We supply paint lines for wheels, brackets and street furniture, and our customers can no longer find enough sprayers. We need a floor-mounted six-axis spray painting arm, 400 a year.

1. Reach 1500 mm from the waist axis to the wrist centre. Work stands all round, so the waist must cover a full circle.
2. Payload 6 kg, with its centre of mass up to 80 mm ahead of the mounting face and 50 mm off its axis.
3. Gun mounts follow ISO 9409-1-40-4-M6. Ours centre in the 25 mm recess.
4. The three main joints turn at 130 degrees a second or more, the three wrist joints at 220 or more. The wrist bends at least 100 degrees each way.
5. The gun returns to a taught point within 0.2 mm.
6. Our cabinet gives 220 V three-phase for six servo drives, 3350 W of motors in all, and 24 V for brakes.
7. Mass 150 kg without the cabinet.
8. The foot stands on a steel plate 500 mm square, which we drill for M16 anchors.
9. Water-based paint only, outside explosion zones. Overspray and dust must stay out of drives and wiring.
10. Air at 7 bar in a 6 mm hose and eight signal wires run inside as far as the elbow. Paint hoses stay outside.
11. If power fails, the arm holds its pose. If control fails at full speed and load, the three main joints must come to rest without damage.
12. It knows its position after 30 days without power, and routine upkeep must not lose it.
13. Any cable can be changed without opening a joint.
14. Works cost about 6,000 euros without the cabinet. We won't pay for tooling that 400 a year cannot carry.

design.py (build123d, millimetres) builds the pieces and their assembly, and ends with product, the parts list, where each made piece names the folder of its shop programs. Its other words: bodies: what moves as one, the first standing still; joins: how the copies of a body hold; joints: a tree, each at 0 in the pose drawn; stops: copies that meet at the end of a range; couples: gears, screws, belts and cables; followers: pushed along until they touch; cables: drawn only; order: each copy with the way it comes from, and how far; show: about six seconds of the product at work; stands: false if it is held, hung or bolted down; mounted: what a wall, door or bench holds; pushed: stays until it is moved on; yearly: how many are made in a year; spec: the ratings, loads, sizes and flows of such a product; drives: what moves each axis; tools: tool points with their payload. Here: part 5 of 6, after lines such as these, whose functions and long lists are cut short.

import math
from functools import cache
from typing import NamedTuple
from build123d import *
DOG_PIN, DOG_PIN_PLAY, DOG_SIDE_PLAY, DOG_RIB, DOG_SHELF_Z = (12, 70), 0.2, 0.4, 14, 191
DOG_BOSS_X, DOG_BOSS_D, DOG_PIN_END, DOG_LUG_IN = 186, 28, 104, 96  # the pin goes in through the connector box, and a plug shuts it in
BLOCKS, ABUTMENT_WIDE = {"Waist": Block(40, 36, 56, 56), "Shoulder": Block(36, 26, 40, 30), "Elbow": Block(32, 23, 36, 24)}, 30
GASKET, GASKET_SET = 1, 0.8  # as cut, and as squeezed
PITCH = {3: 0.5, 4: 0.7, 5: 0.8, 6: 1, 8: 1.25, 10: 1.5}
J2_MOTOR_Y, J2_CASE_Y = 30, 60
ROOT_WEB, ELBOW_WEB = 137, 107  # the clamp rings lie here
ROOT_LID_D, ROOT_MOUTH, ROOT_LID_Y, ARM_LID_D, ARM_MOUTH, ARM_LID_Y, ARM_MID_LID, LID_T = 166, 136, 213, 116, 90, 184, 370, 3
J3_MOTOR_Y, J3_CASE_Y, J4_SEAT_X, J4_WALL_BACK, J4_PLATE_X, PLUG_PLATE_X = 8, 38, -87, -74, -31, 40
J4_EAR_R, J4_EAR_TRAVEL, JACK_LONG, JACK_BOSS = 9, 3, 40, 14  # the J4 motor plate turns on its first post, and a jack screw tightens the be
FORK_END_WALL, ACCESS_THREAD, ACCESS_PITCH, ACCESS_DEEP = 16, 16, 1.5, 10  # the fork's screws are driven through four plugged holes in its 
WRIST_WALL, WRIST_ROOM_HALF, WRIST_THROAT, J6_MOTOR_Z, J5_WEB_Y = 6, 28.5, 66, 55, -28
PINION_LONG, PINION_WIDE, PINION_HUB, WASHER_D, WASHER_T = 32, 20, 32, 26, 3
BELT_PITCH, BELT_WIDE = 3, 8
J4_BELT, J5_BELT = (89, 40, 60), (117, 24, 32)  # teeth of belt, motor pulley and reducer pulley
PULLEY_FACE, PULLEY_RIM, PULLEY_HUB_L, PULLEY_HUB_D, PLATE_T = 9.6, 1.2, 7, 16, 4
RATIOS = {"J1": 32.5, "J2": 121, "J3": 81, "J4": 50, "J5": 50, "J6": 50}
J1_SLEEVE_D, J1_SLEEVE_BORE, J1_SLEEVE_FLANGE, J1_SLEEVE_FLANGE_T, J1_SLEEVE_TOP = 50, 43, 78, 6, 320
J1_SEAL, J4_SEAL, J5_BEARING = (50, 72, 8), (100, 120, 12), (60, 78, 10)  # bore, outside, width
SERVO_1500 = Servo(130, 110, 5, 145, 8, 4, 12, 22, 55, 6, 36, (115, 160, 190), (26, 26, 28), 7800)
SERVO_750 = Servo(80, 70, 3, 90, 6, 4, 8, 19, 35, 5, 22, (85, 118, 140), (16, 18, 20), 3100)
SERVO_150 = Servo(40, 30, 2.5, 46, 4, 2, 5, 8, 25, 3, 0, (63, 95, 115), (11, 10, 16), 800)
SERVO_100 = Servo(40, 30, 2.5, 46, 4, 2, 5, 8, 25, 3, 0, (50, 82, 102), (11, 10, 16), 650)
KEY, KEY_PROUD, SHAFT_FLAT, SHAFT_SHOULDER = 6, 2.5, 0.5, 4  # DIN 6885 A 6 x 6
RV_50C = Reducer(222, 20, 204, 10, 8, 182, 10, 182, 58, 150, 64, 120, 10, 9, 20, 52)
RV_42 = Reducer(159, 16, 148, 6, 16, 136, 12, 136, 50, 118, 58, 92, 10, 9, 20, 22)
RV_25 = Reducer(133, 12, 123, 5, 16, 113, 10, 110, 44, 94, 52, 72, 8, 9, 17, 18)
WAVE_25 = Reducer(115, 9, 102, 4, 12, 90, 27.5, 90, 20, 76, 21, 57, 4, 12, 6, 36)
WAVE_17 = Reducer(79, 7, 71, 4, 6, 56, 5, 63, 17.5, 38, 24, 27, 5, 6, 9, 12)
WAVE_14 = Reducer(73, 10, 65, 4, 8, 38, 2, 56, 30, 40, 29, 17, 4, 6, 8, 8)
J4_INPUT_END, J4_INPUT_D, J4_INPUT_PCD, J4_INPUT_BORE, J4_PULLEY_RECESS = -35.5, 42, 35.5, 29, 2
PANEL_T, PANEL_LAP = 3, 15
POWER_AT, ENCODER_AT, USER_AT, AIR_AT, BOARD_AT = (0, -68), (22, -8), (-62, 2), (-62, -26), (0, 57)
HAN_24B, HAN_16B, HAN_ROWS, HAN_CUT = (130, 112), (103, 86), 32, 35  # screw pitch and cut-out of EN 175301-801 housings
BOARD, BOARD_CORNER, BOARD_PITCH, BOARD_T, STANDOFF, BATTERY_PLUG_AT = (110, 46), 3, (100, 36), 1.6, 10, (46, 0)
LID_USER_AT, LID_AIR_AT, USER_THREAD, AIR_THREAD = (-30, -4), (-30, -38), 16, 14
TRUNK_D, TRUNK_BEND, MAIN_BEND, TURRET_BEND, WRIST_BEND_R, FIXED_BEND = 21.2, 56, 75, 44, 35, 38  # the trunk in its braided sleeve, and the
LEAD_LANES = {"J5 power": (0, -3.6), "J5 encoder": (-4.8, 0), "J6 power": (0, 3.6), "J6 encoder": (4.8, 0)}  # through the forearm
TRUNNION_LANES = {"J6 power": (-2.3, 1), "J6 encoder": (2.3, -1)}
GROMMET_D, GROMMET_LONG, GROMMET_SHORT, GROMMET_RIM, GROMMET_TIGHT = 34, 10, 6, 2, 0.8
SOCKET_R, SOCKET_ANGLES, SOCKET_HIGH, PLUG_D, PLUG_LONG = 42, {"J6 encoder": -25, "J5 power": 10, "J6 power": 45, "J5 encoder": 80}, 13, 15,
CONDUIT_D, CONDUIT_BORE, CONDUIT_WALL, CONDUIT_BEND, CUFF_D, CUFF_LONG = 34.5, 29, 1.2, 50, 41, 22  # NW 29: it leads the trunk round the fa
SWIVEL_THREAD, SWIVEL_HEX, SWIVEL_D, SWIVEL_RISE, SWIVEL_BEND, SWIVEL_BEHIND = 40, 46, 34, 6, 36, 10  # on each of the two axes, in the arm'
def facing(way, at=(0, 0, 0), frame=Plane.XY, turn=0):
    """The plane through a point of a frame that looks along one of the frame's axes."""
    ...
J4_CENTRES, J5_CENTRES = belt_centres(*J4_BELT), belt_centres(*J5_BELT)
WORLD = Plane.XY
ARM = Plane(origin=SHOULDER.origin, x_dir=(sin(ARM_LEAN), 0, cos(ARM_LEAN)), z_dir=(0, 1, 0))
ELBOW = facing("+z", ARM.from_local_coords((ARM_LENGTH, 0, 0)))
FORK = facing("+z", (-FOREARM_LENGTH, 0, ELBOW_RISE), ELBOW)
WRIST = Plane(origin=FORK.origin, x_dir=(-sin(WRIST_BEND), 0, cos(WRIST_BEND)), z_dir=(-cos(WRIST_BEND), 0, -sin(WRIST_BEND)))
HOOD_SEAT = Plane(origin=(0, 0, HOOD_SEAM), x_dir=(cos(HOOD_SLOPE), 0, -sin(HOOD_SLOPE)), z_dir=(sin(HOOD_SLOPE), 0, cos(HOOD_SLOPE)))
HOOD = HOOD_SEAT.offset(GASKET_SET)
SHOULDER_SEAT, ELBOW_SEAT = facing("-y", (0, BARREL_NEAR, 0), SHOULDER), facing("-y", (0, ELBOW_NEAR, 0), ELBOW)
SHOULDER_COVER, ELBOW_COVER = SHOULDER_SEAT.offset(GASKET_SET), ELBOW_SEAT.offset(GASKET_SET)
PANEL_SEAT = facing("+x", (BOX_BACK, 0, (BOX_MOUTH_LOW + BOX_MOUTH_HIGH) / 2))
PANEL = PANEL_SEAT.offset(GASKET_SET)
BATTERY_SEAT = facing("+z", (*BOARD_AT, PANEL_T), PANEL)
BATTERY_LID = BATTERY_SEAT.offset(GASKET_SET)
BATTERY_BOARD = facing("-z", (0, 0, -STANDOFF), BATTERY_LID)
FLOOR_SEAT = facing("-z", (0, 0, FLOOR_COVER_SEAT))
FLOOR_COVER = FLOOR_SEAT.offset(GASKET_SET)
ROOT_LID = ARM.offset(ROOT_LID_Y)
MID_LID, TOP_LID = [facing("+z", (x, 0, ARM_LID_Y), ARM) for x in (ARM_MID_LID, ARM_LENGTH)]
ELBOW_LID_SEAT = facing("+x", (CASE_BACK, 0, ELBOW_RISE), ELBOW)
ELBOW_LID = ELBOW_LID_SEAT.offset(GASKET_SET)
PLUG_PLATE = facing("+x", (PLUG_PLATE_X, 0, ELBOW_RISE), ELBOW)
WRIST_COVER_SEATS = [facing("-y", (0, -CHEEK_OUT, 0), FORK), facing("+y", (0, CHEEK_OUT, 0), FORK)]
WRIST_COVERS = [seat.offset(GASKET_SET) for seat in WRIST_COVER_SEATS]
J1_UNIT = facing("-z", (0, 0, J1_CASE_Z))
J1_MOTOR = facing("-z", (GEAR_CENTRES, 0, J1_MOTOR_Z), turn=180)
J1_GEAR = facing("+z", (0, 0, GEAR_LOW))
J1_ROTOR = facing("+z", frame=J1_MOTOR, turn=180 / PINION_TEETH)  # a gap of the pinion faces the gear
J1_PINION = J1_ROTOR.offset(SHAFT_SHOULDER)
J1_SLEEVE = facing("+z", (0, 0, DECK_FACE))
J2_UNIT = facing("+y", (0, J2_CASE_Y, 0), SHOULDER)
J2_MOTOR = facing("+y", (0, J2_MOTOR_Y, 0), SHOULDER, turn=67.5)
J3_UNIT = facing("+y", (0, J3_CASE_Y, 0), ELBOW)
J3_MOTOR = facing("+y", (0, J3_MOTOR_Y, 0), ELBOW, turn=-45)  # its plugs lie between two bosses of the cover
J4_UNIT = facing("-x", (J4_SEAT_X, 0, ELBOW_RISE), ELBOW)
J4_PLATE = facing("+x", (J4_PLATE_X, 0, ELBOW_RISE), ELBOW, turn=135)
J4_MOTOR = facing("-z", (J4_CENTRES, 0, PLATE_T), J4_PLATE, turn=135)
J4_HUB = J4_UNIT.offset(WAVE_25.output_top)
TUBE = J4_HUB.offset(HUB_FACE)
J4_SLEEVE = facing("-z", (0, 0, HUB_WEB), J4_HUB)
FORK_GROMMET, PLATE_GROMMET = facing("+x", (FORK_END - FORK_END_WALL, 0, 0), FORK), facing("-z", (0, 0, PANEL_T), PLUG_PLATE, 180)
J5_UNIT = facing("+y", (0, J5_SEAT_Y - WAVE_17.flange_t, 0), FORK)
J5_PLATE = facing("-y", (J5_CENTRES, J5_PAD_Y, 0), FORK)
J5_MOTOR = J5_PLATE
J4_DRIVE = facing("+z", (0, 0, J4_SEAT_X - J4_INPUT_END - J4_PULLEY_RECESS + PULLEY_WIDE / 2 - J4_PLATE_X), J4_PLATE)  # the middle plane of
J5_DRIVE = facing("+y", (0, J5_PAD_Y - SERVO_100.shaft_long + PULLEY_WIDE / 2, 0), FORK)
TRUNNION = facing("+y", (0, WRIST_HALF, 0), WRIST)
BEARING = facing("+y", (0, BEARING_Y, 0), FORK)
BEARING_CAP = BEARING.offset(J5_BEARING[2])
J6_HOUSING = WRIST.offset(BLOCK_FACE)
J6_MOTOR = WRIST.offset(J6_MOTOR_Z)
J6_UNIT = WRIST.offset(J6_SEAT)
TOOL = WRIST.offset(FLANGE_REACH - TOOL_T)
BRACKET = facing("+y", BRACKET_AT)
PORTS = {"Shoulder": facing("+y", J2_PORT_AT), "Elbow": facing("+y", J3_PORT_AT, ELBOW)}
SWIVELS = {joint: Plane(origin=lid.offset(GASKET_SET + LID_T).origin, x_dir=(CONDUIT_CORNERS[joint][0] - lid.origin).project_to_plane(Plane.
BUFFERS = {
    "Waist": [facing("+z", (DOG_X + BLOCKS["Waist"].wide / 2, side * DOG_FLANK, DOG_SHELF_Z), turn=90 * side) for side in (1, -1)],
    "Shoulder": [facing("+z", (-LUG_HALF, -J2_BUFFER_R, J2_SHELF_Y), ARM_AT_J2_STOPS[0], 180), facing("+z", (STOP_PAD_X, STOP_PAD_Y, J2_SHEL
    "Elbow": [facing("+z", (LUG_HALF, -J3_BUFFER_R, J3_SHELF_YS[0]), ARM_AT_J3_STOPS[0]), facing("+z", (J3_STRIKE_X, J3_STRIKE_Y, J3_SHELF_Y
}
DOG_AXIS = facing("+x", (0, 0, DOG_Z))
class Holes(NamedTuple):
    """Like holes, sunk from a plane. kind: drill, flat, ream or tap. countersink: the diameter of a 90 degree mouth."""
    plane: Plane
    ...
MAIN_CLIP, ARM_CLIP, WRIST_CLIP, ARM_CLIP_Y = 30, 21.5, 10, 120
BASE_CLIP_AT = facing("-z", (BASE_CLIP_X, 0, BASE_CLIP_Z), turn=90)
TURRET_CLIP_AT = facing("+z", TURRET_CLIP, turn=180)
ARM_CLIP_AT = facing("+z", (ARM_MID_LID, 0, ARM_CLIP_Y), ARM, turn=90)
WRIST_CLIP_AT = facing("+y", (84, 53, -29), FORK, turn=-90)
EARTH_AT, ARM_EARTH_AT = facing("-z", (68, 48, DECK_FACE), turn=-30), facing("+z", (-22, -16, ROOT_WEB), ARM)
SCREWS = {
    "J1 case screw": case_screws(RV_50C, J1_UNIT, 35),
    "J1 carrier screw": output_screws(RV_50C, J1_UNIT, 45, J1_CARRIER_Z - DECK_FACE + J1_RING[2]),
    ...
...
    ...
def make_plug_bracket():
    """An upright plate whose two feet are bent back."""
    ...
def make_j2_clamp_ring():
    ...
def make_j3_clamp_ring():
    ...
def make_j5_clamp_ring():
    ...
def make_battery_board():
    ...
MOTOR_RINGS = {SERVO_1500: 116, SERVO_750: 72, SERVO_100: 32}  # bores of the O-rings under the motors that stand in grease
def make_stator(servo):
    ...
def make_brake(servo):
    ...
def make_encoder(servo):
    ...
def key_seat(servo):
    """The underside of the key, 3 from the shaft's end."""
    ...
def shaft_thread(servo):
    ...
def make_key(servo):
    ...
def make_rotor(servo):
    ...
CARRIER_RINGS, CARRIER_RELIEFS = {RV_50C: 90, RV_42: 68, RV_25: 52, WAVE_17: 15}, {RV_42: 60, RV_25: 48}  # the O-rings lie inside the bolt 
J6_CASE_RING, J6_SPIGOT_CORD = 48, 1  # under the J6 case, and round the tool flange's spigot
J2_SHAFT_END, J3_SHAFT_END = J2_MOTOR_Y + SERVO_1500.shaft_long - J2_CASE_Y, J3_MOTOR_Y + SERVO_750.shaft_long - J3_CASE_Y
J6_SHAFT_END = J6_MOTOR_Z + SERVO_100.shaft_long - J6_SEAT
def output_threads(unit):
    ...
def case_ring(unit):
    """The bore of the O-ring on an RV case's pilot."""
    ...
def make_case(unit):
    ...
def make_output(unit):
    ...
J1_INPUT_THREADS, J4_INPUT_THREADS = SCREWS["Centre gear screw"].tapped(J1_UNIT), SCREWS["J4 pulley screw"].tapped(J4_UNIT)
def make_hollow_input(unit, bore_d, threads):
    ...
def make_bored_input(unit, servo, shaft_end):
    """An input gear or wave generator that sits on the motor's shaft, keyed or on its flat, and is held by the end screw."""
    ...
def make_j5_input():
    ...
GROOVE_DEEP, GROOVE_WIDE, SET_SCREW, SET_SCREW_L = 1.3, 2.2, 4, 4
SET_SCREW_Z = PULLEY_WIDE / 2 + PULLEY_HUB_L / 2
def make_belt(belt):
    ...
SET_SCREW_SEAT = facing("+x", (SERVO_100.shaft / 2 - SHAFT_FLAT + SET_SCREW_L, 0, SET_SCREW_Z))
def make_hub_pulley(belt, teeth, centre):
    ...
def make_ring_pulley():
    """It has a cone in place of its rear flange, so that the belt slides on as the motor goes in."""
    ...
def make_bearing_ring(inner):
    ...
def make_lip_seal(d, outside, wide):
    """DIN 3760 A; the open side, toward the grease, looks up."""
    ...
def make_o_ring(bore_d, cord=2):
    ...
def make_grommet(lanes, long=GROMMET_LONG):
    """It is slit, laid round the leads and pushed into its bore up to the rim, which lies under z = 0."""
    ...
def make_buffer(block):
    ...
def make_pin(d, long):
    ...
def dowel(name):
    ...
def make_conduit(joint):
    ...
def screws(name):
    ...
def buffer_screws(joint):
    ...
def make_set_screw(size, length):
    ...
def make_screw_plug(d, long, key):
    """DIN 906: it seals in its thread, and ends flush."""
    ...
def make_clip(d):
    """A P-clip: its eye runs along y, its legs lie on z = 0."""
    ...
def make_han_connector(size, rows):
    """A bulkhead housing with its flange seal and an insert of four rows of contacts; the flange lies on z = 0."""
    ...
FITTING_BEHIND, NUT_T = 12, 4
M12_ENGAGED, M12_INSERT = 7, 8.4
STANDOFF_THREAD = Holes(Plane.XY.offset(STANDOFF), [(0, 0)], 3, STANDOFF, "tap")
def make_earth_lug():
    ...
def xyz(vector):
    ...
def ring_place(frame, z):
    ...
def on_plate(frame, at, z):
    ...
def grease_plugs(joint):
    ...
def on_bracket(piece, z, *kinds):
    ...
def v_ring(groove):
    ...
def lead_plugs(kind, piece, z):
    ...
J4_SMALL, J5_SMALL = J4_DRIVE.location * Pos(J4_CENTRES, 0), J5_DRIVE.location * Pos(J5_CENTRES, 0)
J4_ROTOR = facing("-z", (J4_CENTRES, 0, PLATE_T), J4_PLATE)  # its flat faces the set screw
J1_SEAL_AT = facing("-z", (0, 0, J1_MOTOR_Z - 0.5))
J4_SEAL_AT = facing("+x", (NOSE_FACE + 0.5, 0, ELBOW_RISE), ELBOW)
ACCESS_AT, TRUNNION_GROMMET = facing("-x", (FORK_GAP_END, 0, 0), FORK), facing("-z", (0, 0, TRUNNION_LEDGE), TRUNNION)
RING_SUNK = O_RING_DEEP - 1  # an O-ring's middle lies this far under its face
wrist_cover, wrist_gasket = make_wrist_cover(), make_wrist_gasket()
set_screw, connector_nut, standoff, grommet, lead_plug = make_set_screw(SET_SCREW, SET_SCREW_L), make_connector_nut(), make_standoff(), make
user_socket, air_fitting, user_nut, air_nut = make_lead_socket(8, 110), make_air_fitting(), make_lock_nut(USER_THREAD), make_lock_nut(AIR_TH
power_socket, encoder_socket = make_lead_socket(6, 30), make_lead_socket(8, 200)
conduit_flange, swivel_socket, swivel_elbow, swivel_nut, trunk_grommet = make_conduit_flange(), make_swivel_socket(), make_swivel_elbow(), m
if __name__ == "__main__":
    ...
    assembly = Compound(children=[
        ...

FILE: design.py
        DOG_AXIS.offset(DOG_PIN_END).location * make_pin(*DOG_PIN),  # Dog pin-1
        DOG_AXIS.offset(DOG_BOSS_X - 0.5).location * make_screw_plug(ACCESS_THREAD, ACCESS_DEEP, 8),  # Dog pin plug-1
        *[frame.location * make_buffer(BLOCKS["Waist"]) for frame in BUFFERS["Waist"]],  # Waist buffer
        J1_SLEEVE.location * make_j1_sleeve(),  # J1 sleeve-1
        ring_place(J1_SLEEVE, RING_SUNK) * make_o_ring(J1_SLEEVE_D),  # J1 sleeve O-ring-1
        FLOOR_SEAT.location * make_floor_gasket(),  # Floor gasket-1
        FLOOR_COVER.location * make_floor_cover(),  # Floor cover-1
        BASE_CLIP_AT.location * make_clip(MAIN_CLIP),  # Base clip-1
        EARTH_AT.location * make_earth_lug(),  # Earth lug-1
        PANEL_SEAT.location * make_connector_gasket(),  # Connector gasket-1
        PANEL.location * make_connector_plate(),  # Connector plate-1
        on_plate(PANEL, POWER_AT, PANEL_T) * make_han_connector(HAN_24B, (12, 11, 11, 12)),  # Power connector-1
        on_plate(PANEL, ENCODER_AT, PANEL_T) * make_han_connector(HAN_16B, (10, 10, 10, 10)),  # Encoder connector-1
        *[facing("-z", (*at, 0), PANEL).location * connector_nut for at in SCREWS["Connector screw"].spots],  # Connector nut
        on_plate(PANEL, USER_AT, PANEL_T) * user_socket,  # User socket-1
        on_plate(PANEL, USER_AT, -NUT_T) * user_nut,  # Socket nut-1
        on_plate(PANEL, AIR_AT, PANEL_T) * air_fitting,  # Air fitting-1
        on_plate(PANEL, AIR_AT, -NUT_T) * air_nut,  # Fitting nut-1
        BATTERY_SEAT.location * make_battery_gasket(),  # Battery gasket-1
        BATTERY_LID.location * make_battery_lid(),  # Battery lid-1
        *[on_plate(BATTERY_LID, at, -STANDOFF) * standoff for at in SCREWS["Standoff screw"].spots],  # Standoff
        BATTERY_BOARD.location * make_battery_board(),  # Battery board-1

        Location() * make_turret(),  # Turret-1
        J1_UNIT.location * make_case(RV_50C),  # J1 reducer case-1
        ring_place(J1_UNIT, -RV_50C.pilot_long / 2) * make_o_ring(case_ring(RV_50C)),  # J1 case O-ring-1
        J1_UNIT.location * make_hollow_input(RV_50C, RV_50C.bore, J1_INPUT_THREADS),  # J1 reducer input-1
        J1_GEAR.location * make_centre_gear(),  # Centre gear-1
        J1_SEAL_AT.location * make_lip_seal(*J1_SEAL),  # J1 seal-1
        J1_MOTOR.location * make_stator(SERVO_750),  # J1 stator-1
        J1_MOTOR.location * make_brake(SERVO_750),  # J1 brake-1
        J1_MOTOR.location * make_encoder(SERVO_750),  # J1 encoder-1
        J1_ROTOR.location * make_rotor(SERVO_750),  # J1 rotor-1
        J1_ROTOR.location * key_seat(SERVO_750).location * make_key(SERVO_750),  # J1 key-1

        ring_place(J1_MOTOR, -RING_SUNK) * make_o_ring(MOTOR_RINGS[SERVO_750]),  # J1 motor O-ring-1
        J1_PINION.location * make_pinion(),  # Pinion-1
        J1_PINION.offset(PINION_LONG).location * make_pinion_washer(),  # Pinion washer-1
        TURRET_CLIP_AT.location * make_clip(MAIN_CLIP),  # Turret clip-1
        HOOD_SEAT.location * make_hood_gasket(),  # Hood gasket-1
        HOOD.location * make_hood(),  # Hood-1

        J2_UNIT.location * make_case(RV_42),  # J2 reducer case-1
        J2_UNIT.location * make_output(RV_42),  # J2 reducer output-1
        J2_MOTOR.offset(J2_CASE_Y - J2_MOTOR_Y).location * make_bored_input(RV_42, SERVO_1500, J2_SHAFT_END),  # J2 reducer input-1
        ring_place(J2_UNIT, -RV_42.pilot_long / 2) * make_o_ring(case_ring(RV_42)),  # J2 case O-ring-1
        ring_place(J2_UNIT, RV_42.output_top - RING_SUNK) * make_o_ring(CARRIER_RINGS[RV_42]),  # J2 carrier O-ring-1
        J2_MOTOR.location * make_stator(SERVO_1500),  # J2 stator-1
        J2_MOTOR.location * make_brake(SERVO_1500),  # J2 brake-1
        J2_MOTOR.location * make_encoder(SERVO_1500),  # J2 encoder-1
        J2_MOTOR.location * make_rotor(SERVO_1500),  # J2 rotor-1
        J2_MOTOR.location * key_seat(SERVO_1500).location * make_key(SERVO_1500),  # J2 key-1
        ring_place(J2_MOTOR, -RING_SUNK) * make_o_ring(MOTOR_RINGS[SERVO_1500]),  # J2 motor O-ring-1
        dowel("J2 dowel"),  # J2 dowel-1
        *[frame.location * make_buffer(BLOCKS["Shoulder"]) for frame in BUFFERS["Shoulder"]],  # Shoulder buffer
        v_ring(ARM_CUTS["seam groove 1"]),  # J2 seal-1
        SHOULDER_SEAT.location * make_shoulder_cover_gasket(),  # Shoulder cover gasket-1
        SHOULDER_COVER.location * make_shoulder_cover(),  # Shoulder cover-1

        ARM.location * make_upper_arm(),  # Upper arm-1
        *grease_plugs("J2"),  # J2 grease plug
        J2_UNIT.offset(ROOT_WEB - J2_CASE_Y).location * make_j2_clamp_ring(),  # J2 clamp ring-1
        *grease_plugs("J3"),  # J3 grease plug
        J3_UNIT.offset(ELBOW_WEB - J3_CASE_Y).location * make_j3_clamp_ring(),  # J3 clamp ring-1
        ARM_EARTH_AT.location * make_earth_lug(),  # Earth lug-2
        ARM_CLIP_AT.location * make_clip(ARM_CLIP),  # Arm clip-1
        ROOT_LID.location * make_root_gasket(),  # Root gasket-1
        ROOT_LID.offset(GASKET_SET).location * make_root_lid(),  # Root lid-1
        MID_LID.location * make_middle_gasket(),  # Middle gasket-1
        MID_LID.offset(GASKET_SET).location * make_middle_lid(),  # Middle lid-1
        TOP_LID.location * make_arm_gasket(),  # Arm gasket-1
        TOP_LID.offset(GASKET_SET).location * make_arm_lid(),  # Arm lid-1

        ELBOW.location * make_elbow_housing(),  # Elbow housing-1
        J3_UNIT.location * make_case(RV_25),  # J3 reducer case-1
        J3_UNIT.location * make_output(RV_25),  # J3 reducer output-1
        J3_MOTOR.offset(J3_CASE_Y - J3_MOTOR_Y).location * make_bored_input(RV_25, SERVO_750, J3_SHAFT_END),  # J3 reducer input-1
        ring_place(J3_UNIT, -RV_25.pilot_long / 2) * make_o_ring(case_ring(RV_25)),  # J3 case O-ring-1
        ring_place(J3_UNIT, RV_25.output_top - RING_SUNK) * make_o_ring(CARRIER_RINGS[RV_25]),  # J3 carrier O-ring-1
        J3_MOTOR.location * make_stator(SERVO_750),  # J3 stator-1
        J3_MOTOR.location * make_brake(SERVO_750),  # J3 brake-1
        J3_MOTOR.location * make_encoder(SERVO_750),  # J3 encoder-1
        J3_MOTOR.location * make_rotor(SERVO_750),  # J3 rotor-1
        J3_MOTOR.location * key_seat(SERVO_750).location * make_key(SERVO_750),  # J3 key-1
        ring_place(J3_MOTOR, -RING_SUNK) * make_o_ring(MOTOR_RINGS[SERVO_750]),  # J3 motor O-ring-1
        dowel("J3 dowel"),  # J3 dowel-1
        *[frame.location * make_buffer(BLOCKS["Elbow"]) for frame in BUFFERS["Elbow"]],  # Elbow buffer
        v_ring(ARM_CUTS["seam groove 2"]),  # J3 seal-1
        ELBOW_SEAT.location * make_elbow_cover_gasket(),  # Elbow cover gasket-1
        ELBOW_COVER.location * make_elbow_cover(),  # Elbow cover-1

        J4_UNIT.location * make_case(WAVE_25),  # J4 reducer case-1
        J4_UNIT.location * make_output(WAVE_25),  # J4 reducer output-1
        J4_UNIT.location * make_hollow_input(WAVE_25, J4_INPUT_BORE, J4_INPUT_THREADS),  # J4 reducer input-1
        J4_SEAL_AT.location * make_lip_seal(*J4_SEAL),  # J4 seal-1
        J4_DRIVE.location * make_ring_pulley(),  # J4 reducer pulley-1
        J4_DRIVE.location * make_belt(J4_BELT),  # J4 belt-1
        J4_SMALL * make_hub_pulley(J4_BELT, J4_BELT[1], J4_CENTRES),  # J4 motor pulley-1
        J4_SMALL * SET_SCREW_SEAT.location * set_screw,  # Set screw-1
        J4_PLATE.location * make_j4_motor_plate(),  # J4 motor plate-1
        J4_MOTOR.location * make_stator(SERVO_150),  # J4 stator-1
        J4_MOTOR.location * make_brake(SERVO_150),  # J4 brake-1
        J4_MOTOR.location * make_encoder(SERVO_150),  # J4 encoder-1
        J4_ROTOR.location * make_rotor(SERVO_150),  # J4 rotor-1
        PLUG_PLATE.location * make_plug_plate(),  # Plug plate-1
        *lead_plugs("power", power_socket, PANEL_T),  # Power socket
        *lead_plugs("encoder", encoder_socket, PANEL_T),  # Encoder socket
        *[on_plate(PLUG_PLATE, at, -NUT_T) * user_nut for at in SOCKET_SPOTS.values()],  # Plate nut
        *lead_plugs("power", lead_plug, PANEL_T + SOCKET_HIGH),  # Power plug
        *lead_plugs("encoder", lead_plug, PANEL_T + SOCKET_HIGH),  # Encoder plug
        *[frame.location * grommet for frame in (PLATE_GROMMET, FORK_GROMMET)],  # Lead grommet
        ELBOW_LID_SEAT.location * make_elbow_gasket(),  # Elbow gasket-1
        ELBOW_LID.location * make_elbow_lid(),  # Elbow lid-1
        on_plate(ELBOW_LID, LID_USER_AT, LID_T) * user_socket,  # User socket-2
        on_plate(ELBOW_LID, LID_USER_AT, -NUT_T) * user_nut,  # Socket nut-2
        on_plate(ELBOW_LID, LID_AIR_AT, LID_T) * air_fitting,  # Air fitting-2
        on_plate(ELBOW_LID, LID_AIR_AT, -NUT_T) * air_nut,  # Fitting nut-2

        BRACKET.location * make_plug_bracket(),  # Plug bracket-1
        *on_bracket(power_socket, PANEL_T, "power"),  # Power socket
        *on_bracket(encoder_socket, PANEL_T, "encoder"),  # Encoder socket
        *on_bracket(user_socket, PANEL_T, "user"),  # User socket
        *on_bracket(air_fitting, PANEL_T, "air"),  # Air fitting
        *on_bracket(user_nut, -NUT_T, "power", "encoder"),  # Plate nut
        *on_bracket(user_nut, -NUT_T, "user"),  # Socket nut
        *on_bracket(air_nut, -NUT_T, "air"),  # Fitting nut
        *on_bracket(lead_plug, PANEL_T + SOCKET_HIGH, "power"),  # Power plug
        *on_bracket(lead_plug, PANEL_T + SOCKET_HIGH, "encoder"),  # Encoder plug
        *on_bracket(lead_plug, PANEL_T + SOCKET_HIGH, "user"),  # User plug
        *[port.location * conduit_flange for port in PORTS.values()],  # Conduit flange
        SWIVELS["Shoulder"].location * make_conduit("Shoulder"),  # Shoulder conduit-1
        SWIVELS["Elbow"].location * make_conduit("Elbow"),  # Elbow conduit-1
        *[frame.location * swivel_elbow for frame in SWIVELS.values()],  # Swivel elbow
        *[frame.location * swivel_socket for frame in SWIVELS.values()],  # Swivel socket
        *[frame.offset(-LID_T - NUT_T).location * swivel_nut for frame in SWIVELS.values()],  # Swivel nut
        *[frame.offset(SWIVEL_RISE - GROMMET_SHORT).location * trunk_grommet for frame in SWIVELS.values()],  # Trunk grommet

        J4_HUB.location * make_j4_hub(),  # J4 hub-1
        J4_SLEEVE.location * make_j4_sleeve(),  # J4 sleeve-1
        TUBE.location * make_forearm_tube(),  # Forearm tube-1
        FORK.location * make_fork(),  # Fork-1
        dowel("J4 dowel"),  # J4 dowel-1
        dowel("Ring dowel"),  # Ring dowel-1
        dowel("Fork dowel"),  # Fork dowel-1
        *[on_plate(ACCESS_AT, at, 0) * make_screw_plug(ACCESS_THREAD, ACCESS_DEEP, 8) for at in SCREWS["Fork screw"].spots],  # Access plug
        J5_UNIT.location * make_case(WAVE_17),  # J5 reducer case-1
        J5_UNIT.location * make_output(WAVE_17),  # J5 reducer output-1
        J5_UNIT.location * make_j5_input(),  # J5 reducer input-1
        J5_DRIVE.location * make_hub_pulley(J5_BELT, J5_BELT[2], 0),  # J5 reducer pulley-1
        J5_DRIVE.location * SET_SCREW_SEAT.location * set_screw,  # Set screw-2
        J5_DRIVE.location * make_belt(J5_BELT),  # J5 belt-1
        J5_SMALL * make_hub_pulley(J5_BELT, J5_BELT[1], J5_CENTRES),  # J5 motor pulley-1
        J5_SMALL * SET_SCREW_SEAT.location * set_screw,  # Set screw-3
        J5_PLATE.location * make_j5_motor_plate(),  # J5 motor plate-1
        J5_MOTOR.location * make_stator(SERVO_100),  # J5 stator-1
        J5_MOTOR.location * make_brake(SERVO_100),  # J5 brake-1
        J5_MOTOR.location * make_encoder(SERVO_100),  # J5 encoder-1
        J5_MOTOR.location * make_rotor(SERVO_100),  # J5 rotor-1
        BEARING.location * make_bearing_ring(False),  # Bearing outer ring-1
        BEARING.location * make_bearing_ring(True),  # Bearing inner ring-1
        BEARING_CAP.location * make_bearing_cap(),  # Bearing cap-1
        WRIST_CLIP_AT.location * make_clip(WRIST_CLIP),  # Wrist clip-1
        *[seat.location * wrist_gasket for seat in WRIST_COVER_SEATS],  # Wrist gasket
        *[frame.location * wrist_cover for frame in WRIST_COVERS],  # Wrist cover

        WRIST.location * make_wrist_body(),  # Wrist body-1
        TRUNNION.location * make_trunnion(),  # Trunnion-1
        TRUNNION_GROMMET.location * make_grommet(TRUNNION_LANES, GROMMET_SHORT),  # Trunnion grommet-1
        dowel("J5 dowel"),  # J5 dowel-1
        ring_place(J5_UNIT, WAVE_17.output_top - RING_SUNK) * make_o_ring(CARRIER_RINGS[WAVE_17]),  # J5 carrier O-ring-1
        J5_UNIT.offset(J5_WEB_Y - J5_UNIT.origin.Y).location * make_j5_clamp_ring(),  # J5 clamp ring-1
        ring_place(J6_HOUSING, THROAT_CORD / 2 - THROAT_RING_DEEP) * make_o_ring(WRIST_THROAT, THROAT_CORD),  # J6 housing O-ring-1
        ring_place(J6_MOTOR, -RING_SUNK) * make_o_ring(MOTOR_RINGS[SERVO_100]),  # J6 motor O-ring-1
        ring_place(J6_UNIT, RING_SUNK) * make_o_ring(J6_CASE_RING),  # J6 case O-ring-1
        ring_place(J6_UNIT, WAVE_14.output_top - RING_SUNK * J6_SPIGOT_CORD / 2) * make_o_ring(WAVE_14.bore, J6_SPIGOT_CORD),  # J6 spigot O-ring-1
        dowel("J6 dowel"),  # J6 dowel-1
        J6_HOUSING.location * make_j6_housing(),  # J6 housing-1
        J6_MOTOR.location * make_stator(SERVO_100),  # J6 stator-1
        J6_MOTOR.location * make_brake(SERVO_100),  # J6 brake-1
        J6_MOTOR.location * make_encoder(SERVO_100),  # J6 encoder-1
        J6_MOTOR.location * make_rotor(SERVO_100),  # J6 rotor-1
        J6_UNIT.location * make_case(WAVE_14),  # J6 reducer case-1
        J6_UNIT.location * make_output(WAVE_14),  # J6 reducer output-1
        J6_UNIT.location * make_bored_input(WAVE_14, SERVO_100, J6_SHAFT_END),  # J6 reducer input-1
        TOOL.location * make_tool_flange(),  # Tool flange-1

        *screws("J1 case screw"),  # J1 case screw
        *screws("J1 carrier screw"),  # J1 carrier screw
        *screws("Centre gear screw"),  # Centre gear screw
        *screws("J1 motor screw"),  # J1 motor screw
        *screws("Pinion screw"),  # Pinion screw
        *screws("J1 sleeve screw"),  # J1 sleeve screw
        *screws("Floor cover screw"),  # Floor cover screw
        *screws("Connector plate screw"),  # Connector plate screw
        *screws("Connector screw"),  # Connector screw
        *screws("Standoff screw"),  # Standoff screw
        *screws("Board screw"),  # Board screw
        *screws("Earth screw"),  # Earth screw
        *screws("Base clip screw"),  # Base clip screw
        *screws("Turret clip screw"),  # Turret clip screw
        *screws("Hood screw"),  # Hood screw
        *screws("J2 case screw"),  # J2 case screw
        *screws("J2 motor screw"),  # J2 motor screw
        *screws("J2 gear screw"),  # J2 gear screw
        *screws("J2 output screw"),  # J2 output screw
        *buffer_screws("Waist"),  # Waist buffer screw
        *buffer_screws("Shoulder"),  # Shoulder buffer screw
        *buffer_screws("Elbow"),  # Elbow buffer screw
        *screws("Battery lid screw"),  # Battery lid screw
        *screws("Bracket screw"),  # Bracket screw
        *screws("Shoulder port screw"),  # Shoulder port screw
        *screws("Elbow port screw"),  # Elbow port screw
        *screws("Arm earth screw"),  # Arm earth screw
        *screws("Shoulder cover screw"),  # Shoulder cover screw
        *screws("Root lid screw"),  # Root lid screw
        *screws("Middle lid screw"),  # Middle lid screw
        *screws("Top lid screw"),  # Top lid screw
        *screws("Arm clip screw"),  # Arm clip screw
        *screws("J3 case screw"),  # J3 case screw
        *screws("J3 motor screw"),  # J3 motor screw
        *screws("J3 gear screw"),  # J3 gear screw
        *screws("J3 output screw"),  # J3 output screw
        *screws("Elbow cover screw"),  # Elbow cover screw
        *screws("J4 case screw"),  # J4 case screw
        *screws("J4 pulley screw"),  # J4 pulley screw
        *screws("J4 motor screw"),  # J4 motor screw
        *screws("J4 plate screw"),  # J4 plate screw
        *screws("Plug plate screw"),  # Plug plate screw
        SCREWS["Jack screw"].seat.location * make_set_screw(SCREWS["Jack screw"].size, JACK_LONG),  # Jack screw-1
        *screws("Elbow lid screw"),  # Elbow lid screw
        *screws("J4 output screw"),  # J4 output screw
        *screws("J4 sleeve screw"),  # J4 sleeve screw
        *screws("Ring screw"),  # Ring screw
        *screws("Fork screw"),  # Fork screw
        *screws("J5 case screw"),  # J5 case screw
        *screws("J5 output screw"),  # J5 output screw
        *screws("J5 motor screw"),  # J5 motor screw
        *screws("J5 plate screw"),  # J5 plate screw
        *screws("Trunnion screw"),  # Trunnion screw
        *screws("Bearing cap screw"),  # Bearing cap screw
        *screws("Wrist clip screw"),  # Wrist clip screw
        *screws("Near cover screw"),  # Near cover screw
        *screws("Far cover screw"),  # Far cover screw
        *screws("J6 housing screw"),  # J6 housing screw
        *screws("J6 motor screw"),  # J6 motor screw
        *screws("J6 case screw"),  # J6 case screw
        *screws("J6 cam screw"),  # J6 cam screw
        *screws("Tool flange screw"),  # Tool flange screw
    ])


# ================================================================ product
GREEN, BLACK = "#55bb1a paint", "blackened steel"


def threads_of(*features):
    return [{**thread, "from": xyz(thread["from"]), "to": xyz(thread["to"])} for holes in features if isinstance(holes, Holes) and holes.kind == "tap" for thread in holes.threads()]


def made(name, material, finish, features=()):
    threads = threads_of(*features)
    return {name: {"folder": name.lower().replace(" ", "_"), "material": material, "finish": finish, **({"threads": threads} if threads else {})}}


def bought(name, sold_as, material, finish, grams, threads=(), **more):
    return {name: {"bought": sold_as, "material": material, "finish": finish, "grams": grams, **({"threads": list(threads)} if threads else {}), **more}}


def straight_thread(male, d, pitch, top, bottom):
    return [{"male": male, "d": d, "pitch": pitch, "from": [0, 0, top], "to": [0, 0, bottom]}]


def servo_pieces(joint, servo, rating):
    sold_as = f"AC servo motor {rating}, 220 V, 3000 rpm (4500 at most), frame {servo.frame}, with shaft seal, 24 V brake and 17-bit multi-turn encoder"
    shares = {"stator": (0.56, "steel", "black paint"), "brake": (0.19, "steel", "dark grey paint"), "encoder": (0.06, "PA6-GF30", "black plastic"), "rotor": (0.19, "steel", "bright steel")}
    return {name: entry for part, (share, material, finish) in shares.items()
            for name, entry in bought(f"{joint} {part}", sold_as, material, finish, round(share * servo.grams), threads_of(shaft_thread(servo)) if part == "rotor" else ()).items()}


def reducer_pieces(joint, unit, kind, grams, input_threads=None, finish="ground steel"):
    sold_as = f"{kind}, ratio {RATIOS[joint]}"
    return {**bought(f"{joint} reducer case", sold_as, "alloy steel", finish, grams[0]),
            **bought(f"{joint} reducer output", sold_as, "alloy steel", "ground steel", grams[1], threads_of(output_threads(unit))),
            **bought(f"{joint} reducer input", sold_as, "alloy steel", "bright steel", grams[2], threads_of(input_threads))}


def pulley_piece(name, teeth, bore_d, grams):
    threads = [{"male": False, "d": SET_SCREW, "pitch": PITCH[SET_SCREW], "from": [PULLEY_HUB_D / 2, 0, SET_SCREW_Z], "to": [3.5, 0, SET_SCREW_Z]}] if bore_d == SERVO_100.shaft else ()
    return bought(name, f"timing pulley HTD 3M, {teeth} teeth, {BELT_WIDE} mm belt, bore {bore_d}", "aluminium 6061", "aluminium", grams, threads)


def belt_piece(name, belt, grams):
    return bought(name, f"timing belt HTD 3M, {BELT_WIDE} wide, endless, {belt[0] * BELT_PITCH} long, {belt[0]} teeth", "rubber", "black rubber", grams, flexible=True)


def clip_piece(name, d, grams):
    return bought(name, f"cushioned harness clamp for a {d} mm bundle, steel, one M5 screw", "steel", "zinc steel", grams)


def pin_piece(name, d, long):
    return bought(name, f"hardened dowel pin {d} m6 x {long}, steel, ISO 8734", "bearing steel", "ground steel", round(0.0061 * d * d * long, 1))


def lead_connector(kind, coding):
    threads = straight_thread(True, USER_THREAD, 1.5, 0, -FITTING_BEHIND) + straight_thread(False, 12, 1, SOCKET_HIGH, SOCKET_HIGH - M12_ENGAGED)
    return {**bought(f"{kind} socket", f"M12 panel socket, {coding}, M16x1.5", "brass", "nickel", 22, threads),
            **bought(f"{kind} plug", f"M12 cable plug, straight, {coding}", "PA6-GF30", "black plastic", 10, straight_thread(True, 12, 1, 0, 1 - M12_ENGAGED))}


A356, SHEET, NBR = "aluminium A356", "aluminium 5052-H32", "rubber NBR"  # the A356 base and links are heat treated to T6 before they are machined
SWIVEL_NAME = f"swivel conduit fitting NW {CONDUIT_BORE}, 90 degree bend, M{SWIVEL_THREAD}x1.5, with seals and locking clip, IP66"
BEARING_NAME = "sealed ball bearing 61812-2RS, 60 x 78 x 10"
O_RINGS = {"J1 case": case_ring(RV_50C), "J1 carrier": CARRIER_RINGS[RV_50C], "J1 sleeve": J1_SLEEVE_D, "J1 motor": MOTOR_RINGS[SERVO_750], "J2 case": case_ring(RV_42), "J2 carrier": CARRIER_RINGS[RV_42],
           "J2 motor": MOTOR_RINGS[SERVO_1500], "J3 case": case_ring(RV_25), "J3 carrier": CARRIER_RINGS[RV_25], "J3 motor": MOTOR_RINGS[SERVO_750],
           "J5 carrier": CARRIER_RINGS[WAVE_17], "J6 motor": MOTOR_RINGS[SERVO_100], "J6 case": J6_CASE_RING}

PIECES = {name: entry for entries in [
    made("Base", A356, GREEN, BASE_CUTS.values()),
    made("Turret", "ductile iron", GREEN, TURRET_CUTS.values()),
    made("Hood", A356, GREEN),
    made("Shoulder cover", A356, GREEN),
    made("Upper arm", A356, GREEN, ARM_CUTS.values()),
    made("Elbow housing", A356, GREEN, ELBOW_CUTS.values()),
    made("Elbow cover", A356, GREEN),
    made("Forearm tube", A356, GREEN, TUBE_CUTS.values()),
    made("Fork", A356, GREEN, FORK_CUTS.values()),
    made("Wrist cover", A356, GREEN),
    made("Wrist body", A356, GREEN, WRIST_CUTS.values()),
    made("J6 housing", "aluminium 6061-T6", GREEN, J6_HOUSING_CUTS.values()),
    made("Tool flange", "steel C45", BLACK, TOOL_CUTS.values()),
    made("J4 hub", "steel C45", GREEN, HUB_CUTS.values()),
    made("Trunnion", "steel C45", BLACK),
    made("J1 sleeve", "steel C45", BLACK),
    made("J4 sleeve", "acetal (POM)", "white plastic"),
    made("Pinion", "case-hardening steel 16MnCr5", "bright steel"),
    made("Centre gear", "case-hardening steel 16MnCr5", "bright steel"),
    made("Pinion washer", "mild steel S235", "zinc steel"),
    made("Floor cover", "steel DC01", "zinc steel"),
    made("Connector plate", "mild steel S235", GREEN, CONNECTOR_PLATE_BLANK.tapped),
    made("Battery lid", "mild steel S235", GREEN),
    made("Stop dog", "steel C45", BLACK),
    *[made(f"{joint} clamp ring", "mild steel S235", "zinc steel") for joint in ("J1", "J2", "J3", "J5")],
    made("Root lid", SHEET, GREEN),
    made("Middle lid", SHEET, GREEN),
    made("Arm lid", SHEET, GREEN),
    made("Elbow lid", SHEET, GREEN),
    made("Plug plate", SHEET, "aluminium"),
    made("Plug bracket", SHEET, "aluminium"),
    made("J4 motor plate", "mild steel S235", "zinc steel", J4_PLATE_BLANK.tapped),
    made("J5 motor plate", "mild steel S235", "zinc steel", J5_PLATE_BLANK.tapped),
    made("Bearing cap", "steel DC01", "zinc steel"),
    *[made(f"{place} gasket", NBR, "black rubber") for place in ("Floor", "Connector", "Battery", "Hood", "Shoulder cover", "Root", "Middle", "Arm", "Elbow cover", "Elbow", "Wrist")],
    made("Battery board", "FR4", "green plastic"),
    servo_pieces("J1", SERVO_750, "750 W 2.39 N m"),
    servo_pieces("J2", SERVO_1500, "1500 W 4.78 N m"),
    servo_pieces("J3", SERVO_750, "750 W 2.39 N m"),
    servo_pieces("J4", SERVO_150, "150 W 0.48 N m"),
    servo_pieces("J5", SERVO_100, "100 W 0.32 N m"),
    servo_pieces("J6", SERVO_100, "100 W 0.32 N m"),
    reducer_pieces("J1", RV_50C, "hollow RV cycloidal reducer size 50C, 490 N m", (5400, 8600, 600), J1_INPUT_THREADS),
    reducer_pieces("J2", RV_42, "RV cycloidal reducer size 42, 412 N m", (1700, 4300, 300)),
    reducer_pieces("J3", RV_25, "RV cycloidal reducer size 25, 245 N m", (1050, 2550, 200)),
    reducer_pieces("J4", WAVE_25, "hollow strain wave reducer size 25, 39 N m", (1300, 450, 300), J4_INPUT_THREADS),
    reducer_pieces("J5", WAVE_17, "strain wave reducer size 17 with input shaft, 16 N m", (430, 170, 50)),
    reducer_pieces("J6", WAVE_14, "strain wave reducer size 14, 7 N m", (310, 160, 50), finish=GREEN),  # its case is painted with the wrist
    *[bought(f"{joint} key", f"parallel key DIN6885 A {KEY} x {KEY} x {servo.key_long}, steel C45", "steel C45", "bright steel", grams) for joint, servo, grams in (("J1", SERVO_750, 6), ("J2", SERVO_1500, 10), ("J3", SERVO_750, 6))],
    pulley_piece("J4 motor pulley", J4_BELT[1], SERVO_150.shaft, 37),
    pulley_piece("J4 reducer pulley", J4_BELT[2], J4_INPUT_BORE, 57),
    pulley_piece("J5 motor pulley", J5_BELT[1], SERVO_100.shaft, 13),
    pulley_piece("J5 reducer pulley", J5_BELT[2], SERVO_100.shaft, 24),
    belt_piece("J4 belt", J4_BELT, 5),
    belt_piece("J5 belt", J5_BELT, 6),
    bought("Bearing outer ring", BEARING_NAME, "bearing steel", "ground steel", 52),
    bought("Bearing inner ring", BEARING_NAME, "bearing steel", "ground steel", 54),
    bought("J1 seal", "rotary shaft seal 50 x 72 x 8, type A, nbr", "rubber", "black rubber", 37),
    bought("J4 seal", "rotary shaft seal 100 x 120 x 12, type A, fkm", "rubber", "black rubber", 91),
    bought("J2 seal", "V-ring seal VL-190, free bore 171, for shafts of 185 to 195, nbr", NBR, "black rubber", 22),
    bought("J3 seal", "V-ring seal VL-140, free bore 126, for shafts of 135 to 145, nbr", NBR, "black rubber", 16),
    *[bought(f"{joint} grease plug", "screw plug DIN906 M10x1, steel, hexagon socket 5", "mild steel S235", "zinc steel", 4, straight_thread(True, PLUG_THREAD, PLUG_PITCH, 0, -PLUG_DEEP)) for joint in GREASE_PORTS],
    *[bought(name, "screw plug DIN906 M16x1.5, steel, hexagon socket 8", "mild steel S235", finish, 13, straight_thread(True, ACCESS_THREAD, ACCESS_PITCH, 0, -ACCESS_DEEP))
      for name, finish in (("Access plug", GREEN), ("Dog pin plug", "zinc steel"))],
    *[pin_piece(name, pin.d, pin.long) for name, pin in DOWELS.items()],
    pin_piece("Dog pin", *DOG_PIN),
    *[bought(f"{joint} buffer", f"polyurethane stop block {block.thick} x {block.wide} x {block.high}, 95 Shore A, counterbored for M6", "TPU", "black rubber", grams) for (joint, block), grams in zip(BLOCKS.items(), (89, 41, 29))],
    *[bought(f"{joint} conduit", f"flexible corrugated conduit NW {CONDUIT_BORE}, polyamide, cut to length", "PA6", "black plastic", 46, flexible=True) for joint in PORTS],
    bought("Conduit flange", f"flanged conduit fitting NW {CONDUIT_BORE}, straight, with flange seal and locking clip, IP66", "PA6", "black plastic", 22),
    bought("Swivel socket", SWIVEL_NAME, "PA6", "black plastic", 8, straight_thread(True, SWIVEL_THREAD, 1.5, 0, 1 - SWIVEL_BEHIND)),
    bought("Swivel elbow", SWIVEL_NAME, "PA6", "black plastic", 34),
    bought("Swivel nut", f"lock nut M{SWIVEL_THREAD}x1.5", "brass", "nickel", 19, straight_thread(False, SWIVEL_THREAD, 1.5, NUT_T, 0)),
    bought("Trunk grommet", f"slit cable grommet for a {TRUNK_D} mm bundle, bore {CONDUIT_BORE} x {GROMMET_SHORT}", NBR, "black rubber", 3),
    clip_piece("Base clip", MAIN_CLIP, 16),
    clip_piece("Turret clip", MAIN_CLIP, 16),
    clip_piece("Arm clip", ARM_CLIP, 12),
    clip_piece("Wrist clip", WRIST_CLIP, 8),
    bought("Earth lug", "ring terminal M5 for 2.5 to 4 mm2", "copper", "tin", 2),
    bought("Power connector", "heavy-duty bulkhead connector size 24B, 46 poles and earth, 16 A 500 V", "aluminium", "grey paint", 330),
    bought("Encoder connector", "heavy-duty bulkhead connector size 16B, 40 poles, shielded, 10 A 250 V", "aluminium", "grey paint", 270),
    *[bought(name, "lock nut M16x1.5", "brass", "nickel", 4, straight_thread(False, USER_THREAD, 1.5, NUT_T, 0)) for name in ("Socket nut", "Plate nut")],
    bought("Air fitting", "bulkhead push-in fitting for 6 mm tube, 10 bar, M14x1", "brass", "nickel", 25, straight_thread(True, AIR_THREAD, 1, 0, -FITTING_BEHIND)),
    bought("Fitting nut", "lock nut M14x1", "brass", "nickel", 3, straight_thread(False, AIR_THREAD, 1, NUT_T, 0)),
    lead_connector("Power", "M-coded, 5 poles and earth, 8 A 630 V"),
    lead_connector("Encoder", "A-coded, 8 poles, shielded, 2 A 30 V"),
    lead_connector("User", "X-coded, 8 poles, 0.5 A 50 V"),
    bought("Standoff", f"hexagon standoff M3 x {STANDOFF}, tapped through", "brass", "nickel", 1.6, threads_of(STANDOFF_THREAD)),
    *[bought(name, f"slit cable grommet for {len(lanes)} leads, bore {GROMMET_D} x {long}", NBR, "black rubber", grams)
      for name, lanes, long, grams in (("Lead grommet", LEAD_LANES, GROMMET_LONG, 13), ("Trunnion grommet", TRUNNION_LANES, GROMMET_SHORT, 9))],
    {"Set screw": {"bought": f"ISO4026 M{SET_SCREW}x{SET_SCREW_L}"}, "Connector nut": {"bought": "ISO10511 M4"}},
    {f"{place} O-ring": {"bought": f"ORING {bore_d}x2"} for place, bore_d in O_RINGS.items()},
    {"J6 housing O-ring": {"bought": f"ORING {WRIST_THROAT}x{THROAT_CORD}"}, "J6 spigot O-ring": {"bought": f"ORING {WAVE_14.bore}x{J6_SPIGOT_CORD}"}},
    {f"{joint} buffer screw": {"bought": f"{screw.standard} M{screw.size}x{screw.length}", "finish": BLACK} for joint, (screw, _) in BUFFER_SCREWS.items()},
    {name: {"bought": f"{pattern.standard} M{pattern.size}x{pattern.length}", "finish": BLACK} for name, pattern in SCREWS.items()},
] for name, entry in entries.items()}
PAIRS = ("Wrist cover", "Wrist gasket", "Lead grommet", "Swivel socket", "Swivel nut",
         *(f"{joint} grease plug" for joint in GREASE_PORTS), *(f"{joint} {part}" for joint in BUFFERS for part in ("buffer", "buffer screw")))
COUNTS = {**{name: len(pattern.spots) for name, pattern in SCREWS.items()}, "Standoff": 4, "Connector nut": 8, "Access plug": 4, **dict.fromkeys(PAIRS, 2)}


def copies(*names):
    """All copies of these pieces; a name that ends in its number is one copy."""
    return [copy for name in names for copy in ([f"{name}-{k + 1}" for k in range(COUNTS.get(name, 1))] if name in PIECES else [name])]


def numbered(first, last, *names):
    return [f"{name}-{k}" for name in names for k in range(first, last + 1)]


ELBOW_SOCKETS, ELBOW_NUTS, ELBOW_PLUGS = numbered(1, 2, "Power socket", "Encoder socket"), numbered(1, 4, "Plate nut"), numbered(1, 2, "Power plug", "Encoder plug")
TURRET_SOCKETS = [*numbered(3, 6, "Power socket", "Encoder socket"), "User socket-3", "Air fitting-3"]
TURRET_NUTS, TURRET_PLUGS = [*numbered(5, 12, "Plate nut"), "Socket nut-3", "Fitting nut-3"], [*numbered(3, 6, "Power plug", "Encoder plug"), "User plug"]


def conduit_run(joint, number):
    return f"Conduit flange-{number}", f"{joint} port screw", f"{joint} conduit", f"Swivel elbow-{number}", f"Trunk grommet-{number}"


def motor(joint):
    return f"{joint} stator", f"{joint} brake", f"{joint} encoder"


def reducer(joint):
    return f"{joint} reducer case", f"{joint} reducer output", f"{joint} reducer input"


BODIES = {
    "base": copies("Base"),
    "dog": copies("Stop dog"),
    "turret": copies("Turret", "J1 reducer case", "J1 case O-ring", "J1 case screw", "J1 seal", *motor("J1"), "J1 motor O-ring", "J1 motor screw", "J1 grease plug-2", "Turret clip", "Turret clip screw",
                     "Hood gasket", "Hood", "Hood screw", "J2 reducer case", "J2 case O-ring", "J2 case screw", *motor("J2"), "J2 motor O-ring", "J2 motor screw", "J2 grease plug-2",
                     "Shoulder buffer", "Shoulder buffer screw", "Shoulder cover gasket", "Shoulder cover", "Shoulder cover screw",
                     "Plug bracket", "Bracket screw", *TURRET_SOCKETS, *TURRET_NUTS, *TURRET_PLUGS, *conduit_run("Shoulder", 1)),
    "J1 input": copies("J1 reducer input", "Centre gear", "Centre gear screw"),
    "J1 rotor": copies("J1 rotor", "J1 key", "Pinion", "Pinion washer", "Pinion screw"),
    "J2 rotor": copies("J2 rotor", "J2 key", "J2 reducer input", "J2 gear screw"),
    "upper arm": copies("Upper arm", *(f"{joint} {part}" for joint in ("J2", "J3") for part in ("reducer output", "carrier O-ring", "dowel", "clamp ring", "output screw", "grease plug-1")),
                        "Earth lug-2", "Arm earth screw", "Arm clip", "Arm clip screw", "J2 seal", "J3 seal", "Swivel socket", "Swivel nut",
                        "Root gasket", "Root lid", "Root lid screw", "Middle gasket", "Middle lid", "Middle lid screw", "Arm gasket", "Arm lid", "Top lid screw"),
    "elbow": copies("Elbow housing", "J3 reducer case", "J3 case O-ring", "J3 case screw", *motor("J3"), "J3 motor O-ring", "J3 motor screw", "J3 grease plug-2",
                    "Elbow buffer", "Elbow buffer screw", *conduit_run("Elbow", 2), "Elbow cover gasket", "Elbow cover", "Elbow cover screw",
                    "J4 reducer case", "J4 case screw", "J4 seal", "J4 belt", "J4 motor plate", "J4 plate screw", *motor("J4"), "J4 motor screw", "Jack screw",
                    "Plug plate", "Plug plate screw", *ELBOW_SOCKETS, *ELBOW_NUTS, *ELBOW_PLUGS, "Lead grommet-1",
                    "Elbow gasket", "Elbow lid", "Elbow lid screw", "User socket-2", "Socket nut-2", "Air fitting-2", "Fitting nut-2"),
    "J3 rotor": copies("J3 rotor", "J3 key", "J3 reducer input", "J3 gear screw"),
    "J4 input": copies("J4 reducer input", "J4 reducer pulley", "J4 pulley screw"),
    "J4 rotor": copies("J4 rotor", "J4 motor pulley", "Set screw-1"),
    "forearm": copies("Forearm tube", "J4 reducer output", "J4 hub", "J4 output screw", "J4 sleeve", "J4 sleeve screw", "Ring screw", "Fork", "Fork screw", "Access plug",
                      "J4 dowel", "Ring dowel", "Fork dowel", "Lead grommet-2", "J5 reducer case", "J5 case screw", "J5 belt",
                      "J5 motor plate", "J5 plate screw", *motor("J5"), "J5 motor screw", "Bearing outer ring", "Bearing cap", "Bearing cap screw", "Wrist clip", "Wrist clip screw",
                      "Wrist gasket", "Wrist cover", "Near cover screw", "Far cover screw"),
    "J5 input": copies("J5 reducer input", "J5 reducer pulley", "Set screw-2"),
    "J5 rotor": copies("J5 rotor", "J5 motor pulley", "Set screw-3"),
    "wrist": copies("Wrist body", "J5 reducer output", "J5 output screw", "Trunnion", "Trunnion screw", "Bearing inner ring", "J6 housing", "J6 housing screw", *motor("J6"), "J6 motor screw",
                    "J6 reducer case", "J6 case screw", "J5 dowel", "J5 carrier O-ring", "J5 clamp ring", "Trunnion grommet", "J6 housing O-ring", "J6 motor O-ring", "J6 case O-ring"),
    "J6 rotor": copies("J6 rotor", "J6 reducer input", "J6 cam screw"),
    "flange": copies("Tool flange", "J6 reducer output", "J6 dowel", "J6 spigot O-ring", "Tool flange screw"),
}


def hinge(name, on, moves, frame, limits=None):
    return {"name": name, "type": "hinge", "on": on, "moves": moves, "at": xyz(frame.origin), "axis": [round(value, 6) for value in frame.z_dir], **({"range": limits} if limits else {})}


def geared(follows, drive, joint, ratio):
    return {"follows": follows, "drive": drive, "ratio": ratio, "between": copies(f"{joint} reducer input", f"{joint} reducer output"), "unit": True}


def belted(joint):
    return {"follows": f"{joint} motor", "drive": f"{joint} input", "between": copies(f"{joint} motor pulley", f"{joint} reducer pulley"), "belt": f"{joint} belt-1"}


def drive(name, joint, rated, peak, speed):
    return {"joint": name, "by": copies(f"{joint} stator", f"{joint} rotor"), "rated": rated, "peak": peak, "speed": speed, "brake": True}


def put(*names, along=None, travel=300):
    """Along a frame's normal, or against it if the travel is negative."""
    return {"put": copies(*names), **({"from": [round(value, 6) for value in along.z_dir * math.copysign(1, travel)], "travel": abs(travel)} if along else {})}


def drive_in(name, travel=300):
    return put(name, along=SCREWS[name].seat, travel=travel)


def group(name, *steps):
    return {"group": name, "steps": list(steps)}


def rv_group(joint, frame, *more):
    return group(f"{joint} reducer", put(*reducer(joint)), put(f"{joint} case O-ring", along=frame, travel=-80), put(f"{joint} carrier O-ring", f"{joint} dowel", along=frame, travel=40), *more)


def keyed_motor_group(joint, servo, frame, *more):
    return group(f"{joint} motor", put(*motor(joint), f"{joint} rotor"), put(f"{joint} motor O-ring", along=frame, travel=80), put(f"{joint} key", along=facing("+x", frame=frame), travel=100), *more)


def belt_motor_group(joint, frame, set_screw, *more):
    return group(f"{joint} motor", put(*motor(joint), f"{joint} rotor"), put(f"{joint} motor plate", along=frame, travel=60), drive_in(f"{joint} motor screw", 150),
                 put(f"{joint} motor pulley", along=frame, travel=40), put(set_screw, along=facing("+x", frame=frame), travel=60), *more)


def grease(joint, travel):
    return [put(f"{joint} grease plug-{k + 1}", along=port, travel=travel) for k, port in enumerate(GREASE_PORTS[joint])]


def buffers(joint, travel):
    return [put(f"{joint} {part}", along=BUFFERS[joint][0], travel=travel) for part in ("buffer", "buffer screw")]


def swivel_lid(lid, number):
    return group(lid.lower(), put(lid), put(f"Swivel socket-{number}", f"Swivel elbow-{number}", along=ARM, travel=30), put(f"Swivel nut-{number}", f"Trunk grommet-{number}", along=ARM, travel=-30))


def round_a_corner(names, frame, *moves):
    return {"put": copies(*names), "path": [xyz(frame.from_local_coords(move) - frame.origin) for move in moves]}


def slip_on(belt):
    return {"put": copies(belt), "in_place": "wound"}  # the endless belt is hung on its pulleys before the motor plate is screwed down


def fittings(number, frame):
    return [put(f"User socket-{number}", f"Air fitting-{number}", along=frame, travel=40), put(f"Socket nut-{number}", f"Fitting nut-{number}", along=frame, travel=-40)]


ORDER = [
    put("Base"), put("Stop dog", along=WORLD, travel=120), put("Dog pin", along=DOG_AXIS, travel=220), put("Dog pin plug", along=DOG_AXIS, travel=160), *buffers("Waist", 100),
    rv_group("J1", J1_UNIT, put("Centre gear", along=J1_GEAR, travel=40), drive_in("Centre gear screw", 40)),
    group("turret", put("Turret"), put("@J1 reducer", along=J1_UNIT, travel=100), drive_in("J1 case screw", 120)),
    put("@turret", along=WORLD, travel=130), put("J1 clamp ring", along=WORLD, travel=-200), drive_in("J1 carrier screw"),
    put("J1 seal", along=WORLD, travel=350), put("J1 sleeve O-ring", along=WORLD, travel=-200), put("J1 sleeve", along=WORLD, travel=-350), drive_in("J1 sleeve screw"),
    keyed_motor_group("J1", SERVO_750, J1_ROTOR, put("Pinion", along=J1_ROTOR, travel=50), put("Pinion washer", along=J1_ROTOR, travel=20), drive_in("Pinion screw", 30)),
    put("@J1 motor", along=WORLD, travel=380), drive_in("J1 motor screw", 350), *grease("J1", 350),
    rv_group("J2", J2_UNIT), put("@J2 reducer", along=J2_UNIT, travel=200), drive_in("J2 case screw", 200),
    keyed_motor_group("J2", SERVO_1500, J2_MOTOR), put("@J2 motor", along=J2_MOTOR, travel=-300), drive_in("J2 motor screw"), drive_in("J2 gear screw", 150),
    *buffers("Shoulder", 100), group("upper arm", put("Upper arm"), put("J2 seal", "J3 seal", along=ARM, travel=-40)),
    put("@upper arm", along=ARM, travel=120), put("J2 clamp ring", along=ARM, travel=150), drive_in("J2 output screw", 150), *grease("J2", 150),
    rv_group("J3", J3_UNIT), keyed_motor_group("J3", SERVO_750, J3_MOTOR), belt_motor_group("J4", J4_ROTOR, "Set screw-1", slip_on("J4 belt")),
    group("J4 reducer", put(*reducer("J4")), put("J4 dowel", along=J4_UNIT, travel=30), put("J4 reducer pulley", along=J4_UNIT, travel=-30), drive_in("J4 pulley screw", 30)),
    group("elbow", put("Elbow housing"), put("@J3 reducer", along=J3_UNIT, travel=130), drive_in("J3 case screw", 130),
          put("@J3 motor", along=J3_MOTOR, travel=-200), drive_in("J3 motor screw", 200), drive_in("J3 gear screw", 120), *buffers("Elbow", 100),
          put("@J4 reducer", along=J4_UNIT, travel=120), drive_in("J4 case screw", 80), put("J4 seal", along=J4_UNIT, travel=40),
          put("J4 hub", along=J4_UNIT, travel=40), drive_in("J4 output screw", 60), put("J4 sleeve", along=J4_UNIT, travel=130), drive_in("J4 sleeve screw", 60), put("Ring dowel", along=TUBE, travel=30),
          put("@J4 motor", along=J4_PLATE, travel=200), drive_in("Jack screw", 80), drive_in("J4 plate screw", 200)),
    put("@elbow", along=ARM, travel=-350), put("J3 clamp ring", along=ARM, travel=200), drive_in("J3 output screw", 200), *grease("J3", 200),
    put("Forearm tube", along=TUBE, travel=60), drive_in("Ring screw", 300), put("Fork dowel", along=TUBE, travel=30),
    put("Fork", along=TUBE, travel=60), drive_in("Fork screw", 320), put("Access plug", along=ACCESS_AT, travel=180),
    round_a_corner(["Lead grommet-2"], FORK, (-44, 0, 0), (0, 120, 0)),
    group("J5 reducer", put(*reducer("J5")), put("J5 carrier O-ring", "J5 dowel", along=J5_UNIT, travel=30),
          put("J5 reducer pulley", along=J5_UNIT, travel=-40), put("Set screw-2", along=facing("+x", frame=J5_DRIVE), travel=60)),
    belt_motor_group("J5", J5_MOTOR, "Set screw-3"),
    group("J6 motor", put(*motor("J6"), "J6 rotor"), put("J6 motor O-ring", along=WRIST, travel=40)),
    group("J6 reducer", put(*reducer("J6")), put("J6 case O-ring", along=WRIST, travel=-30), put("J6 spigot O-ring", "J6 dowel", along=WRIST, travel=20)),
    group("J6 drive", put("J6 housing"), put("J6 housing O-ring", along=WRIST, travel=-20), put("@J6 motor", along=WRIST, travel=-50), drive_in("J6 motor screw", 130),
          put("@J6 reducer", along=WRIST, travel=40), drive_in("J6 case screw", 60), drive_in("J6 cam screw", 40), put("Tool flange", along=WRIST, travel=20), drive_in("Tool flange screw", 30)),
    put("Wrist body", along=TUBE, travel=180), put("@J5 reducer", along=J5_UNIT, travel=-60), drive_in("J5 case screw", 60), put("J5 clamp ring", along=J5_UNIT, travel=130), drive_in("J5 output screw", 130),
    put("Trunnion", along=TRUNNION, travel=60), put("Bearing outer ring", "Bearing inner ring", along=BEARING, travel=40),
    put("Bearing cap", along=BEARING, travel=30), drive_in("Bearing cap screw", 40), drive_in("Trunnion screw", 60),
    put("@J5 motor", along=J5_MOTOR, travel=150), slip_on("J5 belt"), drive_in("J5 plate screw", 50),
    put("@J6 drive", along=WRIST, travel=150), drive_in("J6 housing screw", 80), put("Trunnion grommet", along=TRUNNION, travel=40),
    put("Wrist clip", along=WRIST_CLIP_AT, travel=60), drive_in("Wrist clip screw", 60),
    group("connector plate", put("Connector plate"), put("Power connector", "Encoder connector", along=PANEL, travel=40), drive_in("Connector screw", 50),
          put("Connector nut", along=PANEL, travel=-30), *fittings(1, PANEL)),
    put("Connector gasket", along=PANEL, travel=60), put("@connector plate", along=PANEL, travel=80), drive_in("Connector plate screw", 60),
    group("battery lid", put("Battery lid"), put("Standoff", along=PANEL, travel=-30), drive_in("Standoff screw", 50), put("Battery board", along=BATTERY_BOARD, travel=30), drive_in("Board screw", 40)),
    put("Battery gasket", along=PANEL, travel=60), put("@battery lid", along=PANEL, travel=80), drive_in("Battery lid screw", 60),
    put("Base clip", along=BASE_CLIP_AT, travel=200), drive_in("Base clip screw", 200), put("Earth lug-1", along=EARTH_AT, travel=200), drive_in("Earth screw", 200),
    put("Turret clip", along=WORLD, travel=200), drive_in("Turret clip screw", 200), put("Earth lug-2", along=ARM, travel=120), drive_in("Arm earth screw", 120),
    group("plug bracket", put("Plug bracket"), put(*TURRET_SOCKETS, along=BRACKET, travel=30), put(*TURRET_NUTS, along=BRACKET, travel=-50)),
    round_a_corner(["@plug bracket"], WORLD, (0, 0, 10), (0, 10, 0), (0, 0, 220)), drive_in("Bracket screw", 200),
    *[step for k, (joint, port) in enumerate(PORTS.items()) for step in (put(f"Conduit flange-{k + 1}", along=port, travel=150), drive_in(f"{joint} port screw", 150))],
    round_a_corner(TURRET_PLUGS, WORLD, (0, 15, 0), (0, 0, 220)), put("Arm clip", along=ARM, travel=120), drive_in("Arm clip screw", 120),
